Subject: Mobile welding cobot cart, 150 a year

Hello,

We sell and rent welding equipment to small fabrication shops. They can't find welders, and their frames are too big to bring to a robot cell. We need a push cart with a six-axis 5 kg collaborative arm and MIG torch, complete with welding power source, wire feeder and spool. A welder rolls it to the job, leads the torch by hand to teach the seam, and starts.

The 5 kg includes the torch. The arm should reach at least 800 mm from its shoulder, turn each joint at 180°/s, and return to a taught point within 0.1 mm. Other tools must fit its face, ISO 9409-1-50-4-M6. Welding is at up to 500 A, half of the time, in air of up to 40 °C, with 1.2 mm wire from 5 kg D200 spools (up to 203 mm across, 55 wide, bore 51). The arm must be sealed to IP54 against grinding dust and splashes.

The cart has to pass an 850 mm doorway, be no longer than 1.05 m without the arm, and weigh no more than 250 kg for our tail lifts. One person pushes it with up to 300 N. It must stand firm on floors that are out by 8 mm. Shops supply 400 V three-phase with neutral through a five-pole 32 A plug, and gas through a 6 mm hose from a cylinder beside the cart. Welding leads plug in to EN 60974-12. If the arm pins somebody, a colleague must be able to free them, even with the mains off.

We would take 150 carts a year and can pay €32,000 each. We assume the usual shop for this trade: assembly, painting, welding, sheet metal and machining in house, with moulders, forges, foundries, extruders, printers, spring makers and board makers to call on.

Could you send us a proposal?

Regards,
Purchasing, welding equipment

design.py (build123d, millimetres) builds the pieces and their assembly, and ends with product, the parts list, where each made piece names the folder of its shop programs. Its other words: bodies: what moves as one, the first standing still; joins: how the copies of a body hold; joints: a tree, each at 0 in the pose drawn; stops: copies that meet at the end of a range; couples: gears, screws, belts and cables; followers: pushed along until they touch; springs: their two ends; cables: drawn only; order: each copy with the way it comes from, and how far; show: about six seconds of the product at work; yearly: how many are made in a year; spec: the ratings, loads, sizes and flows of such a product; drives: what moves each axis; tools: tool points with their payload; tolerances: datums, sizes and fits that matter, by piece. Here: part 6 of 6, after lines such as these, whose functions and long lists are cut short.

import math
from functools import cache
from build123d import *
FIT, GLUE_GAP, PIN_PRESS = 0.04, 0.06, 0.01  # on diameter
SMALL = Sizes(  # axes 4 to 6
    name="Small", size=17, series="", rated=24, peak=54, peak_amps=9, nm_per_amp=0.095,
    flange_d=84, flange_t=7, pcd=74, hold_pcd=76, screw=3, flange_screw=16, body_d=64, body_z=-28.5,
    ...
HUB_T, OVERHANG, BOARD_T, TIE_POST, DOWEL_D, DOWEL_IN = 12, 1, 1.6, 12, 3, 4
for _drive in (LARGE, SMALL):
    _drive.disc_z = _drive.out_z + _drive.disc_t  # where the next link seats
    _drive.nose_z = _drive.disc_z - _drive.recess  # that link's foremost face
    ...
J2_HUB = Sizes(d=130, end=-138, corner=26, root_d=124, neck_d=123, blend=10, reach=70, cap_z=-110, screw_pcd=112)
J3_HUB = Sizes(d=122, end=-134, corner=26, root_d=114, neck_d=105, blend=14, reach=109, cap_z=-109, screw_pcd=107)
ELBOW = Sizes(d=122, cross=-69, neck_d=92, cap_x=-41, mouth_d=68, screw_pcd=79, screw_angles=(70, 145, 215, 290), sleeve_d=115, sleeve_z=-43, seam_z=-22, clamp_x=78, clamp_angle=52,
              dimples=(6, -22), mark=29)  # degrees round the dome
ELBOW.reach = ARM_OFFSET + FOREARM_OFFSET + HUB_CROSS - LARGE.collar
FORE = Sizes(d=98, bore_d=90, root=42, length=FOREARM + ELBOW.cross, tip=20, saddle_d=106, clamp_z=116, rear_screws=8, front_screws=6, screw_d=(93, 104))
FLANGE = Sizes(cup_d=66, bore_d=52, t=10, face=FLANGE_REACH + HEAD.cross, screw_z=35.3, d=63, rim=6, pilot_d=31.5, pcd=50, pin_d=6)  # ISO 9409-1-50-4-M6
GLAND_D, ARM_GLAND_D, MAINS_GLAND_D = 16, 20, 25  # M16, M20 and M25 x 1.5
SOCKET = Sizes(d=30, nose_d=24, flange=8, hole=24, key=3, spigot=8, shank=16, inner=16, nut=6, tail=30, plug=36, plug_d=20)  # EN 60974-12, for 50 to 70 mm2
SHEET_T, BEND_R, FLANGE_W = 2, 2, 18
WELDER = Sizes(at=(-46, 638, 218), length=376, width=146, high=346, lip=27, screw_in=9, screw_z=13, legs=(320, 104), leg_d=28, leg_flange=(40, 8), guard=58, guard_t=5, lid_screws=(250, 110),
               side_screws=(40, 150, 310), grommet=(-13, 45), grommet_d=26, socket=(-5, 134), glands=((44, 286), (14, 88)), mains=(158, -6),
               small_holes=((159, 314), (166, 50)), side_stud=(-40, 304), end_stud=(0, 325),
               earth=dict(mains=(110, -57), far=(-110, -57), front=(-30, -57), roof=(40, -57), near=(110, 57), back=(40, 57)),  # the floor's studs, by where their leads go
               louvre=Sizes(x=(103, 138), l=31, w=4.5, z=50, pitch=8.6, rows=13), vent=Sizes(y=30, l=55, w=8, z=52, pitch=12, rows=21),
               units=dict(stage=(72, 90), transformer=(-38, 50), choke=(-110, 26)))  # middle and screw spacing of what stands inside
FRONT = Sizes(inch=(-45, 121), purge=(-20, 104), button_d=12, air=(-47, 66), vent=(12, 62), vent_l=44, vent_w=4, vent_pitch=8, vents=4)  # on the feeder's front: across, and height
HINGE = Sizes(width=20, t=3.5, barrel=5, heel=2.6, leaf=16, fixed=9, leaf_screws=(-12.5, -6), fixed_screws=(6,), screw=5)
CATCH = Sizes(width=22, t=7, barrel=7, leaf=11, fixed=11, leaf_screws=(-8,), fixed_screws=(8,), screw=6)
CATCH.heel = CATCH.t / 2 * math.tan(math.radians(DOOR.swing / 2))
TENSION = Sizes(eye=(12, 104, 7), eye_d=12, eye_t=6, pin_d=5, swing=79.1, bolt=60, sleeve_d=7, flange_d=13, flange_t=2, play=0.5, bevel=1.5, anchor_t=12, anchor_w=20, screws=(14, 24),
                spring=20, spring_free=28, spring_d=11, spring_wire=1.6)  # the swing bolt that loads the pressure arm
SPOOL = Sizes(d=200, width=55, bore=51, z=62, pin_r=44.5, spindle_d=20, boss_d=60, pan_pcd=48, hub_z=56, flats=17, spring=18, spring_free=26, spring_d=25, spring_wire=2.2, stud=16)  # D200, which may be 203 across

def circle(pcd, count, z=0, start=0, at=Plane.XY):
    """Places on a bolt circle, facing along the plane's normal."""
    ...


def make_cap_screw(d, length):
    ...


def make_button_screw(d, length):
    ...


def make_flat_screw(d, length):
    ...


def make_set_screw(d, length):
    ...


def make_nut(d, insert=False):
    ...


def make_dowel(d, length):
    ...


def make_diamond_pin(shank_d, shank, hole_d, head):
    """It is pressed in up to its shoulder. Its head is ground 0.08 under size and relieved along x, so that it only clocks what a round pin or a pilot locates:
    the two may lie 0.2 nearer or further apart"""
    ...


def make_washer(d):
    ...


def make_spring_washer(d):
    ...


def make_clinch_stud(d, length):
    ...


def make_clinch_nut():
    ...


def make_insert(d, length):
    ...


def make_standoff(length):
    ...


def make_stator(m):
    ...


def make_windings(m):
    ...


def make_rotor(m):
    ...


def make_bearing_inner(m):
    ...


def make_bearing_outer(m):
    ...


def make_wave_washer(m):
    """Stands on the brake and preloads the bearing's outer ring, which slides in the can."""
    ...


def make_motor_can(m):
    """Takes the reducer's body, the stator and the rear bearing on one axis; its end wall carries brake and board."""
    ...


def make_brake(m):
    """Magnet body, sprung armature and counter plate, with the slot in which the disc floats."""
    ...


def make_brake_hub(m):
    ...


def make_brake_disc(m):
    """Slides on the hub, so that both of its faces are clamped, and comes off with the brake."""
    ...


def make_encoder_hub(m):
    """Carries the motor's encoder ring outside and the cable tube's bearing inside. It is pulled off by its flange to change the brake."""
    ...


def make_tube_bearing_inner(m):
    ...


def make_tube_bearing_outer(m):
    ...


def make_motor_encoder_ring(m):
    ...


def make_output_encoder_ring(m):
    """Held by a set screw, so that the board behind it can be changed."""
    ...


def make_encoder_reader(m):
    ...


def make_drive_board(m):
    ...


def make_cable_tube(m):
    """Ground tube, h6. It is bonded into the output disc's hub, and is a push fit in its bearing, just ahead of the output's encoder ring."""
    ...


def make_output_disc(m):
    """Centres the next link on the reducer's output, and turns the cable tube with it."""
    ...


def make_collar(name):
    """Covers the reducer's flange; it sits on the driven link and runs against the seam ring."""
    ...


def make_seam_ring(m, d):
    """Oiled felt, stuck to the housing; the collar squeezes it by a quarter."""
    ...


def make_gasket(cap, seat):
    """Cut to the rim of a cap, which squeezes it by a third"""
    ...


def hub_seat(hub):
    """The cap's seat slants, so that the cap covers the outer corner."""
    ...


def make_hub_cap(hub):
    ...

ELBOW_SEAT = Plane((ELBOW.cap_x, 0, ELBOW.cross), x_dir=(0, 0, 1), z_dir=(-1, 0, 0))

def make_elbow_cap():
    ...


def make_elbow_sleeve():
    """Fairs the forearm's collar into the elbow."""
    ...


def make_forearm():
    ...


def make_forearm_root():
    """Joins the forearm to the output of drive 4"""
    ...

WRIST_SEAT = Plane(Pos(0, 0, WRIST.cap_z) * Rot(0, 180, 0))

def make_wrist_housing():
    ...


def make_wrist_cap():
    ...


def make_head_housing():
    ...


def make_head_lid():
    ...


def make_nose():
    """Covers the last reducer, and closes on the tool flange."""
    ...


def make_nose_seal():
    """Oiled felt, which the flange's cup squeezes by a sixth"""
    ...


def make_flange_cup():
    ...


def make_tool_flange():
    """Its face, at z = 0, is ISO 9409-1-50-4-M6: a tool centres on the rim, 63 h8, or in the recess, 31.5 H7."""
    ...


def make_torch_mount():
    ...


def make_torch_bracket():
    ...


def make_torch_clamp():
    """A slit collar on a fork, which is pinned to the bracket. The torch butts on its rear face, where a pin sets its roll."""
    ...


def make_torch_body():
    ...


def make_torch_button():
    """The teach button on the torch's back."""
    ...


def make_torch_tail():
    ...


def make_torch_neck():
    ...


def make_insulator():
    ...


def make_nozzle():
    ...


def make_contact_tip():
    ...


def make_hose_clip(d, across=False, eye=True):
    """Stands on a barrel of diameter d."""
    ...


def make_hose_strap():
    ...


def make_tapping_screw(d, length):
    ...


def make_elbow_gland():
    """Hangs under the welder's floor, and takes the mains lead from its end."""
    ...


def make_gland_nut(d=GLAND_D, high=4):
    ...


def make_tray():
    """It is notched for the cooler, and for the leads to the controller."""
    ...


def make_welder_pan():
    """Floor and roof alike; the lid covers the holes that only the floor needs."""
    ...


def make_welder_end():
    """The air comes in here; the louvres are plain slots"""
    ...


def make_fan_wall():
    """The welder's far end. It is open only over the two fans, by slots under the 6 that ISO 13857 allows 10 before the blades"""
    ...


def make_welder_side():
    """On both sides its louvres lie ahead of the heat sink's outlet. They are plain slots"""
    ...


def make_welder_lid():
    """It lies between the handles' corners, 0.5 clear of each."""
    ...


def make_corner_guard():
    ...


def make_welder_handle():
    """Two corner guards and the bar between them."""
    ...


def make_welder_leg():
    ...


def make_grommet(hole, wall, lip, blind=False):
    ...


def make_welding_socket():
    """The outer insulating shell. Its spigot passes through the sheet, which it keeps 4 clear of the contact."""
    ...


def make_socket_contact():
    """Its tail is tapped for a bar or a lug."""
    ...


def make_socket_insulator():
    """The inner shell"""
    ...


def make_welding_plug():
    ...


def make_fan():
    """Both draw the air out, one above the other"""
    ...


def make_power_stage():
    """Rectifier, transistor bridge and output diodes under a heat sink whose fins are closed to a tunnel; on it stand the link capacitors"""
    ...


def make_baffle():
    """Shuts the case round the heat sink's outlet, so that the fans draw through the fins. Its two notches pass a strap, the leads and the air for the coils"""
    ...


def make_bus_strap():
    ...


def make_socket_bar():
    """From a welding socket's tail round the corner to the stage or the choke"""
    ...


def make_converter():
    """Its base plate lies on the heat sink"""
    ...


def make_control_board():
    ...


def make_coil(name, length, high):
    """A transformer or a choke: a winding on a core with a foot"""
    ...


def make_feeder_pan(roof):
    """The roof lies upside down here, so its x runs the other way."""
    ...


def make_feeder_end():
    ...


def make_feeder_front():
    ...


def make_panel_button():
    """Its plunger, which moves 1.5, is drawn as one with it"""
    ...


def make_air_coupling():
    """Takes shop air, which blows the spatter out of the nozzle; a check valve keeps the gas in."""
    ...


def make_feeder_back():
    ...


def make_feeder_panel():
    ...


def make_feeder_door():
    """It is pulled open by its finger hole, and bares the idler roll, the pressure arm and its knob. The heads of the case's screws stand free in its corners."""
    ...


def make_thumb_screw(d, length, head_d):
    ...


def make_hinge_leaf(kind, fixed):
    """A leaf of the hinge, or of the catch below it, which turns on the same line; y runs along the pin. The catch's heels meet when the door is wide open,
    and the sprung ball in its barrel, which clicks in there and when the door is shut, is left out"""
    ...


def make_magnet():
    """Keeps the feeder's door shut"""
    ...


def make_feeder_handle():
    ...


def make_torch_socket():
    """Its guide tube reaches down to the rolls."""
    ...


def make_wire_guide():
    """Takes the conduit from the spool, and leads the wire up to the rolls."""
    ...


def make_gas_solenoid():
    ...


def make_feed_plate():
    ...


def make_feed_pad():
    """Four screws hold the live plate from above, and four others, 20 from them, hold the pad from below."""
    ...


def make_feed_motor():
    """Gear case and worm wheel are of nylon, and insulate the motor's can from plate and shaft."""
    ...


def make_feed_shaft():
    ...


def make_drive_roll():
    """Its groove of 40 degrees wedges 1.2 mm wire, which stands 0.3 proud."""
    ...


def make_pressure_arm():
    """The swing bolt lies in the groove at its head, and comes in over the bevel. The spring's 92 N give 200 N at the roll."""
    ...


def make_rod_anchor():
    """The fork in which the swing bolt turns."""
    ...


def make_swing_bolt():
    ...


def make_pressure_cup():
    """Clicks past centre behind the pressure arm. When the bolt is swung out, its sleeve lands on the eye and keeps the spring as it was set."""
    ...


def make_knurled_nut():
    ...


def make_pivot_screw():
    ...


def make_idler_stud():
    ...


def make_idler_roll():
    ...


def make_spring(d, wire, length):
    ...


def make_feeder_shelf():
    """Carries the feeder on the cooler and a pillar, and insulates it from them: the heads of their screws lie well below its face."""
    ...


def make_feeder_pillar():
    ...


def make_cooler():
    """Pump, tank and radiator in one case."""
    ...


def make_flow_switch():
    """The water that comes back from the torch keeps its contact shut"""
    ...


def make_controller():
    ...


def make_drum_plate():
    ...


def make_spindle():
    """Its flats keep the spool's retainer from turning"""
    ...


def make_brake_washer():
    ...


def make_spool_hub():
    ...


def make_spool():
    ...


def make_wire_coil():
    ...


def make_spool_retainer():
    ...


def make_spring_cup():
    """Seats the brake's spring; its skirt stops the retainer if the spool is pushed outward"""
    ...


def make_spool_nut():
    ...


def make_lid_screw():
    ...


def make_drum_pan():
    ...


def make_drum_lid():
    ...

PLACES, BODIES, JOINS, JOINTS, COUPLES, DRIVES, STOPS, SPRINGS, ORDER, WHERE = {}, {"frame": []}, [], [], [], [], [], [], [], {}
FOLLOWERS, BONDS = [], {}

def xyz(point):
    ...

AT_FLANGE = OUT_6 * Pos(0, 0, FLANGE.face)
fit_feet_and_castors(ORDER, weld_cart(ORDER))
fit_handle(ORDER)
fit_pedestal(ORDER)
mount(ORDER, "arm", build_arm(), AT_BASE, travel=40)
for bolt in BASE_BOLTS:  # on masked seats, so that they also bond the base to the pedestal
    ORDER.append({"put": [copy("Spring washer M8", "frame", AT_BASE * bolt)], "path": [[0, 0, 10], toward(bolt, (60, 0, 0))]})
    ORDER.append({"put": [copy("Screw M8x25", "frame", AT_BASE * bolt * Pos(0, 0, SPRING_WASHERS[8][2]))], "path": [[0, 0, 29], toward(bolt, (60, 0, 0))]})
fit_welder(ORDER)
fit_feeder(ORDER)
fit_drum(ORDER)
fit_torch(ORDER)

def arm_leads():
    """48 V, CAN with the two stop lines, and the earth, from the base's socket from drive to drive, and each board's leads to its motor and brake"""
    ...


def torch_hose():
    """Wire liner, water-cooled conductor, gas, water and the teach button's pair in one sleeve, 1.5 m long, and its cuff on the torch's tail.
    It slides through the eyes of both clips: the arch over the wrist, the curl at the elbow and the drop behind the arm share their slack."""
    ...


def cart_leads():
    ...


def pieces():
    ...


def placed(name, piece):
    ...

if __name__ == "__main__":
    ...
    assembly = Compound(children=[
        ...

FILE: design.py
        *placed("Small rotor", make_rotor(SMALL)),  # Small rotor
        *placed("Small bearing inner", make_bearing_inner(SMALL)),  # Small bearing inner
        *placed("Small bearing outer", make_bearing_outer(SMALL)),  # Small bearing outer
        *placed("Small motor can", make_motor_can(SMALL)),  # Small motor can
        *placed("Small stator", make_stator(SMALL)),  # Small stator
        *placed("Small windings", make_windings(SMALL)),  # Small windings
        *placed("Small brake", make_brake(SMALL)),  # Small brake
        *placed("Small brake disc", make_brake_disc(SMALL)),  # Small brake disc
        *placed("Small brake hub", make_brake_hub(SMALL)),  # Small brake hub
        *placed("Small wave washer", make_wave_washer(SMALL)),  # Small wave washer
        *placed("Small encoder hub", make_encoder_hub(SMALL)),  # Small encoder hub
        *placed("Small tube bearing inner", make_tube_bearing_inner(SMALL)),  # Small tube bearing inner
        *placed("Small tube bearing outer", make_tube_bearing_outer(SMALL)),  # Small tube bearing outer
        *placed("Small motor encoder ring", make_motor_encoder_ring(SMALL)),  # Small motor encoder ring
        *placed("Standoff M3x20", make_standoff(20)),  # Standoff M3x20
        *placed("Small output disc", make_output_disc(SMALL)),  # Small output disc
        *placed("Small cable tube", make_cable_tube(SMALL)),  # Small cable tube
        *placed("Small drive board", make_drive_board(SMALL)),  # Small drive board
        *placed("Small motor encoder reader", make_encoder_reader(SMALL)),  # Small motor encoder reader
        *placed("Small output encoder reader", make_encoder_reader(SMALL)),  # Small output encoder reader
        *placed("Small output encoder ring", make_output_encoder_ring(SMALL)),  # Small output encoder ring
        *placed("Elbow cap gasket", make_gasket(make_elbow_cap(), ELBOW_SEAT)),  # Elbow cap gasket
        *placed("Elbow cap", make_elbow_cap()),  # Elbow cap
        *placed("Elbow sleeve", make_elbow_sleeve()),  # Elbow sleeve
        *placed("Wrist seam ring", make_seam_ring(SMALL, FORE.d)),  # Wrist seam ring
        *placed("Forearm root", make_forearm_root()),  # Forearm root
        *placed("Wrist collar", make_collar("Wrist")),  # Wrist collar
        *placed("Forearm", make_forearm()),  # Forearm
        *placed("Wrist housing", make_wrist_housing()),  # Wrist housing
        *placed("Head housing", make_head_housing()),  # Head housing
        *placed("Flange cup", make_flange_cup()),  # Flange cup
        *placed("Tool flange", make_tool_flange()),  # Tool flange
        *placed("Nose", make_nose()),  # Nose
        *placed("Nose seal", make_nose_seal()),  # Nose seal
        *placed("J2 cap gasket", make_gasket(make_hub_cap(J2_HUB), hub_seat(J2_HUB))),  # J2 cap gasket
        *placed("J2 cap", make_hub_cap(J2_HUB)),  # J2 cap
        *placed("J3 cap gasket", make_gasket(make_hub_cap(J3_HUB), hub_seat(J3_HUB))),  # J3 cap gasket
        *placed("J3 cap", make_hub_cap(J3_HUB)),  # J3 cap
        *placed("Wrist cap gasket", make_gasket(make_wrist_cap(), WRIST_SEAT)),  # Wrist cap gasket
        *placed("Wrist cap", make_wrist_cap()),  # Wrist cap
        *placed("Head lid gasket", make_gasket(make_head_lid(), Plane.XY)),  # Head lid gasket
        *placed("Head lid", make_head_lid()),  # Head lid
        *placed("Elbow hose clip", make_hose_clip(ELBOW.d, across=True)),  # Elbow hose clip
        *placed("Hose strap", make_hose_strap()),  # Hose strap
        *placed("Forearm hose clip", make_hose_clip(FORE.d)),  # Forearm hose clip
        *placed("Spare clip foot", make_hose_clip(FORE.d, eye=False)),  # Spare clip foot
        *placed("Welder floor", make_welder_pan()),  # Welder floor
        *placed("Welder leg", make_welder_leg()),  # Welder leg
        *placed("Power stage", make_power_stage()),  # Power stage
        *placed("Welder control board", make_control_board()),  # Welder control board
        *placed("Converter", make_converter()),  # Converter
        *placed("Baffle", make_baffle()),  # Baffle
        *placed("Transformer", make_coil("transformer", 76, 120)),  # Transformer
        *placed("Choke", make_coil("choke", 44, 120)),  # Choke
        *placed("Bus strap", make_bus_strap()),  # Bus strap
        *placed("Socket bar", make_socket_bar()),  # Socket bar
        *placed("Welder end", make_welder_end()),  # Welder end
        *placed("Welder fan wall", make_fan_wall()),  # Welder fan wall
        *placed("Mains gland", make_elbow_gland()),  # Mains gland
        *placed("Mains gland nut", make_gland_nut(MAINS_GLAND_D)),  # Mains gland nut
        *placed("Standoff M3x8", make_standoff(8)),  # Standoff M3x8
        *placed("Clinch stud M6x12", make_clinch_stud(6, 12)),  # Clinch stud M6x12
        *placed("Welding socket", make_welding_socket()),  # Welding socket
        *placed("Socket contact", make_socket_contact()),  # Socket contact
        *placed("Welding plug", make_welding_plug()),  # Welding plug
        *placed("Socket insulator", make_socket_insulator()),  # Socket insulator
        *placed("Socket nut", make_gland_nut(SOCKET.shank, SOCKET.nut)),  # Socket nut
        *placed("Fan", make_fan()),  # Fan
        *placed("Corner guard", make_corner_guard()),  # Corner guard
        *placed("Welder tray", make_tray()),  # Welder tray
        *placed("Welder roof", make_welder_pan()),  # Welder roof
        *placed("Welder lid", make_welder_lid()),  # Welder lid
        *placed("Welder handle", make_welder_handle()),  # Welder handle
        *placed("Welder side", make_welder_side()),  # Welder side
        *placed("Blind grommet", make_grommet(WELDER.grommet_d, SHEET_T, 6, blind=True)),  # Blind grommet
        *placed("Cooler", make_cooler()),  # Cooler
        *placed("Flow switch", make_flow_switch()),  # Flow switch
        *placed("Controller", make_controller()),  # Controller
        *placed("Feeder pillar", make_feeder_pillar()),  # Feeder pillar
        *placed("Feeder shelf", make_feeder_shelf()),  # Feeder shelf
        *placed("Feed plate", make_feed_plate()),  # Feed plate
        *placed("Feed motor", make_feed_motor()),  # Feed motor
        *placed("Feed motor shaft", make_feed_shaft()),  # Feed motor shaft
        *placed("Wire guide", make_wire_guide()),  # Wire guide
        *placed("Drive roll", make_drive_roll()),  # Drive roll
        *placed("Gas solenoid", make_gas_solenoid()),  # Gas solenoid
        *placed("Rod anchor", make_rod_anchor()),  # Rod anchor
        *placed("Swing bolt", make_swing_bolt()),  # Swing bolt
        *placed("Pressure cup", make_pressure_cup()),  # Pressure cup
        *placed("Pressure arm", make_pressure_arm()),  # Pressure arm
        *placed("Pivot screw", make_pivot_screw()),  # Pivot screw
        *placed("Pressure roll stud", make_idler_stud()),  # Pressure roll stud
        *placed("Pressure roll", make_idler_roll()),  # Pressure roll
        *placed("Pressure spring", make_spring(TENSION.spring_d, TENSION.spring_wire, TENSION.spring)),  # Pressure spring
        *placed("Pressure knob", make_knurled_nut()),  # Pressure knob
        *placed("Feeder floor", make_feeder_pan(roof=False)),  # Feeder floor
        *placed("Feed pad", make_feed_pad()),  # Feed pad
        *placed("Feeder end", make_feeder_end()),  # Feeder end
        *placed("Feeder roof", make_feeder_pan(roof=True)),  # Feeder roof
        *placed("Feeder handle", make_feeder_handle()),  # Feeder handle
        *placed("Torch socket", make_torch_socket()),  # Torch socket
        *placed("Feeder back", make_feeder_back()),  # Feeder back
        *placed("Feeder door", make_feeder_door()),  # Feeder door
        *placed("Feeder panel", make_feeder_panel()),  # Feeder panel
        *placed("Door knob", make_thumb_screw(4, 6, 14)),  # Door knob
        *placed("Hinge door leaf", make_hinge_leaf(HINGE, fixed=False)),  # Hinge door leaf
        *placed("Hinge fixed leaf", make_hinge_leaf(HINGE, fixed=True)),  # Hinge fixed leaf
        *placed("Catch door leaf", make_hinge_leaf(CATCH, fixed=False)),  # Catch door leaf
        *placed("Catch fixed leaf", make_hinge_leaf(CATCH, fixed=True)),  # Catch fixed leaf
        *placed("Feeder front", make_feeder_front()),  # Feeder front
        *placed("Inch button", make_panel_button()),  # Inch button
        *placed("Purge button", make_panel_button()),  # Purge button
        *placed("Air coupling", make_air_coupling()),  # Air coupling
        *placed("Panel nut", make_gland_nut(FRONT.button_d, 3)),  # Panel nut
        *placed("Door magnet", make_magnet()),  # Door magnet
        *placed("Drum plate", make_drum_plate()),  # Drum plate
        *placed("Spool spindle", make_spindle()),  # Spool spindle
        *placed("Drum pan", make_drum_pan()),  # Drum pan
        *placed("Brake washer", make_brake_washer()),  # Brake washer
        *placed("Spool hub", make_spool_hub()),  # Spool hub
        *placed("Spool", make_spool()),  # Spool
        *placed("Wire coil", make_wire_coil()),  # Wire coil
        *placed("Spool retainer", make_spool_retainer()),  # Spool retainer
        *placed("Spool spring", make_spring(SPOOL.spring_d, SPOOL.spring_wire, SPOOL.spring)),  # Spool spring
        *placed("Spring cup", make_spring_cup()),  # Spring cup
        *placed("Spool nut", make_spool_nut()),  # Spool nut
        *placed("Lid screw", make_lid_screw()),  # Lid screw
        *placed("Drum lid", make_drum_lid()),  # Drum lid
        *placed("Torch mount", make_torch_mount()),  # Torch mount
        *placed("Torch bracket", make_torch_bracket()),  # Torch bracket
        *placed("Torch clamp", make_torch_clamp()),  # Torch clamp
        *placed("Torch body", make_torch_body()),  # Torch body
        *placed("Torch button", make_torch_button()),  # Torch button
        *placed("Torch tail", make_torch_tail()),  # Torch tail
        *placed("Torch neck", make_torch_neck()),  # Torch neck
        *placed("Insulator", make_insulator()),  # Insulator
        *placed("Nozzle", make_nozzle()),  # Nozzle
        *placed("Contact tip", make_contact_tip()),  # Contact tip
        *placed("Button screw M4x6", make_button_screw(4, 6)),  # Button screw M4x6
        *placed("Button screw M4x8", make_button_screw(4, 8)),  # Button screw M4x8
        *placed("Button screw M4x10", make_button_screw(4, 10)),  # Button screw M4x10
        *placed("Button screw M4x16", make_button_screw(4, 16)),  # Button screw M4x16
        *placed("Button screw M4x45", make_button_screw(4, 45)),  # Button screw M4x45
        *placed("Button screw M6x16", make_button_screw(6, 16)),  # Button screw M6x16
        *placed("Button screw M6x25", make_button_screw(6, 25)),  # Button screw M6x25
        *placed("Clinch nut M4", make_clinch_nut()),  # Clinch nut M4
        *placed("Dowel 3x8", make_dowel(3, 8)),  # Dowel 3x8
        *placed("Dowel 4x35", make_dowel(4, 35)),  # Dowel 4x35
        *placed("Dowel 5x12", make_dowel(5, 12)),  # Dowel 5x12
        *placed("Dowel 5x20", make_dowel(5, 20)),  # Dowel 5x20
        *placed("Dowel 6x12", make_dowel(6, 12)),  # Dowel 6x12
        *placed("Diamond pin", make_diamond_pin(4, 6, 6, 6)),  # Diamond pin
        *placed("Small diamond pin", make_diamond_pin(DOWEL_D, 8, DOWEL_D + 1, DOWEL_IN)),  # Small diamond pin
        *placed("Flat screw M3x8", make_flat_screw(3, 8)),  # Flat screw M3x8
        *placed("Flat screw M3x12", make_flat_screw(3, 12)),  # Flat screw M3x12
        *placed("Flat screw M4x10", make_flat_screw(4, 10)),  # Flat screw M4x10
        *placed("Flat screw M4x16", make_flat_screw(4, 16)),  # Flat screw M4x16
        *placed("Flat screw M4x20", make_flat_screw(4, 20)),  # Flat screw M4x20
        *placed("Flat screw M6x20", make_flat_screw(6, 20)),  # Flat screw M6x20
        *placed("Flat screw M8x25", make_flat_screw(8, 25)),  # Flat screw M8x25
        *placed("Insert M3x6", make_insert(3, 6)),  # Insert M3x6
        *placed("Lock nut M6", make_nut(6, insert=True)),  # Lock nut M6
        *placed("Lock nut M16", make_nut(16)),  # Lock nut M16
        *placed("Nut M4", make_nut(4)),  # Nut M4
        *placed("Nut M8", make_nut(8)),  # Nut M8
        *placed("Nut M10", make_nut(10)),  # Nut M10
        *placed("Screw M3x5", make_cap_screw(3, 5)),  # Screw M3x5
        *placed("Screw M3x6", make_cap_screw(3, 6)),  # Screw M3x6
        *placed("Screw M3x8", make_cap_screw(3, 8)),  # Screw M3x8
        *placed("Screw M3x12", make_cap_screw(3, 12)),  # Screw M3x12
        *placed("Screw M3x16", make_cap_screw(3, 16)),  # Screw M3x16
        *placed("Screw M3x20", make_cap_screw(3, 20)),  # Screw M3x20
        *placed("Screw M4x20", make_cap_screw(4, 20)),  # Screw M4x20
        *placed("Screw M4x55", make_cap_screw(4, 55)),  # Screw M4x55
        *placed("Screw M5x10", make_cap_screw(5, 10)),  # Screw M5x10
        *placed("Screw M5x12", make_cap_screw(5, 12)),  # Screw M5x12
        *placed("Screw M5x16", make_cap_screw(5, 16)),  # Screw M5x16
        *placed("Screw M5x20", make_cap_screw(5, 20)),  # Screw M5x20
        *placed("Screw M5x35", make_cap_screw(5, 35)),  # Screw M5x35
        *placed("Screw M6x10", make_cap_screw(6, 10)),  # Screw M6x10
        *placed("Screw M6x16", make_cap_screw(6, 16)),  # Screw M6x16
        *placed("Screw M6x30", make_cap_screw(6, 30)),  # Screw M6x30
        *placed("Screw M8x16", make_cap_screw(8, 16)),  # Screw M8x16
        *placed("Screw M8x20", make_cap_screw(8, 20)),  # Screw M8x20
        *placed("Screw M8x25", make_cap_screw(8, 25)),  # Screw M8x25
        *placed("Screw M8x35", make_cap_screw(8, 35)),  # Screw M8x35
        *placed("Screw M8x40", make_cap_screw(8, 40)),  # Screw M8x40
        *placed("Screw M10x20", make_cap_screw(10, 20)),  # Screw M10x20
        *placed("Screw M10x30", make_cap_screw(10, 30)),  # Screw M10x30
        *placed("Screw M10x35", make_cap_screw(10, 35)),  # Screw M10x35
        *placed("Washer M5", make_washer(5)),  # Washer M5
        *placed("Washer M8", make_washer(8)),  # Washer M8
        *placed("Washer M10", make_washer(10)),  # Washer M10
        *placed("Spring washer M6", make_spring_washer(6)),  # Spring washer M6
        *placed("Spring washer M8", make_spring_washer(8)),  # Spring washer M8
        *placed("Set screw M3x3", make_set_screw(3, 3)),  # Set screw M3x3
        *placed("Set screw M3x6", make_set_screw(3, 6)),  # Set screw M3x6
        *placed("Set screw M4x6", make_set_screw(4, 6)),  # Set screw M4x6
        *placed("Tapping screw 2.9x13", make_tapping_screw(2.9, 13)),  # Tapping screw 2.9x13
    ])

def pinned(face, register, hole, d, position):
    """A reamed pin hole, placed from the face that seats and the register that centres."""
    return {"datums": [xyz(face), xyz(register)], "features": [{"at": xyz(hole), "d": d, "position": position}]}


TOLERANCES = {
    "Tool flange": pinned((-FLANGE.pcd / 2, 0, 0), (FLANGE.pilot_d / 2, 0, -3), circle(FLANGE.pcd, 1, -3)[0], FLANGE.pin_d, 0.04),
    "Torch mount": pinned((-FLANGE.pcd / 2, 0, 0), ((FLANGE.pilot_d - FIT) / 2, 0, -2), circle(FLANGE.pcd, 1, 3)[0], FLANGE.pin_d + 0.02, 0.02)}

product = {
    "name": "Mobile welding cobot cart",
    "yearly": 150,
    "pieces": pieces(),
    "bodies": BODIES,
    "joins": JOINS,  # every screw of the arm, its pedestal, the feet and the castors is also set with thread locker, which seals the holes that go through
    "joints": JOINTS,
    "couples": COUPLES,
    "stops": STOPS,
    "followers": FOLLOWERS,
    "springs": SPRINGS,
    # Axes 1 to 3: the high-torque series of size 25 bears 140 N m on average and 204 in starts; the motor gives 0.15 x 100 x 0.65 = 9.75 N m an ampere, so 140 at
    # 14.4 A and 204 at 21 A, against 39 V peak of its own at full speed. The shoulder holds 134 at full stretch. Twelve M5 at 6.4 kN hold 330 N m on each output,
    # where the brake gives 240. Axes 4 to 6: the reducer's 24 and 54 N m; the motor gives 32 all day, and 54 at 9 A.
    "drives": DRIVES,
    "tools": [{"on": "Tool flange-1", "at": xyz(AT_FLANGE), "payload_kg": 5}],  # the torch is part of these 5 kg, but is counted on top of them
    # Supply rails
    #   400 V three-phase: the controller's five-pole 32 A inlet, main switch and 32 A slow fuses; on to the welder (4 x 6 mm2), which takes 34 A at 500 A, or 24 A rms.
    #     Its protective earth goes to the deck and by a strap to the pedestal; to the welder's floor, and from there by a lead of its own to each panel; and in the
    #     arm's cable to the base's socket, and on through each joint to the can of every drive, which is screwed to its link.
    #   230 V, 1 A: one phase and the inlet's neutral, through a 2 A fuse in the controller; for the cooler.
    #   48 V, 30 A: the controller's 1500 W supply, within which it plans each move (one large axis at peak torque and full speed takes 1070 W); to the base's
    #     socket, and by flat twin lead (2.5 mm2 to axis 3) and keyed plugs from board to board, through the hollow joints.
    #   48 V, 10 A: through the fuse behind axis 3, by 1 mm2 to the wrist. Its three axes take 7.3 A at rated torque and full speed, and the controller plans within 10.
    #   48 V, 1 A and 48 V, 0.3 A: the two stop lines, beside the CAN pair. One alone feeds the brakes' coils, the other alone the boards' converters.
    #   12 V, 0.15 A and 3.3 V, 0.1 A: from each board's converter, for its gate drivers, processor and encoders.
    #   24 V, 20 A: the converter on the welder's heat sink, fed from the link; through the control module (0.5 A) to the fans (4 A), the gas solenoid (0.2 A) and the
    #     feed motor (4.2 A at 2 N m with a worm gear of 50%, and 10.5 A at its 5 N m peak): 15.2 A at most.
    #   Welding current, 500 A at 39 V and half duty, or 354 A rms: bolted bars of 125 mm2 in the welder, and 70 mm2 of lead between insulated sockets; back by the
    #     work clamp, apart from cart and earth. The two fans draw about 380 m3/h, and the baffle sends 290 of them through the heat sink's 0.9 m2: at 38 W/K,
    #     the 1.3 kW of the semiconductors warm it by 35 K, to 75 C in air of 40 C. The rest passes transformer and choke.
    # Each motor (14.4 A all day and 21 A peak on axes 1 to 3; 5.5 and 9 A on 4 to 6) hangs on the bridge of its own board by a keyed three-pole plug, and each
    # brake on that board's brake switch by a two-pole plug; the readers of both absolute encoders are soldered to it. A CAN pair links the controller and the
    # boards; a solder bridge on the last board ends it with 120 ohms.
    # The stop button's two contacts go to the controller's two safety relays. Each opens the motors' 48 V, both stop lines and the welder's enable: the gate
    # drivers die and the brakes close, whatever a coasting motor feeds back. The braking shunt lies on the arm's side of the relays.
    # The flow switch in the cooler's return lies in series with the welder's enable, so that the arc goes out when the torch gets no water.
    # With the drives dead, or with no mains at all, the brake release unit's battery feeds both stop lines while its button is held, and its selector tells one
    # board over CAN to open its brake. The motors' 48 V stay cut, and that board shorts its motor, so that the axis can be pushed but only sinks slowly.
    # The teach button's pair runs in the torch hose. At the torch socket it meets those of the feeder's buttons, which inch the wire and purge the gas, and all
    # three go on to inputs of the controller. A lead of several cores is drawn as one
    "cables": [*torch_hose(), *cart_leads(), *arm_leads()],
    "tolerances": TOLERANCES,
    "order": ORDER,
    "show": [{"move": {"J1": 15, "J2": 32, "J3": -5, "J4": 25, "J5": -20, "J6": -30}, "seconds": 1.5},
             {"move": {"J1": -45, "J2": 36, "J3": -12, "J4": -25, "J5": -25, "J6": 30, "wire feed": -1800, "spool": 300}, "seconds": 2.5, "steady": True},
             {"move": {"J1": -10, "J2": 10, "J3": -25, "J4": 0, "J5": 10, "J6": 45}, "seconds": 1},
             {"move": {"J1": 0, "J2": 0, "J3": 0, "J4": 0, "J5": 0, "J6": 0}, "seconds": 1.2}],
    "spec": {"grams": 235000,
             "volts": 400, "mates": [["Tool flange-1", "PCD 50"]], "loads": [{"on": "Handle bar-1", "newtons": 300, "way": [0, -1, 0]}]},
}
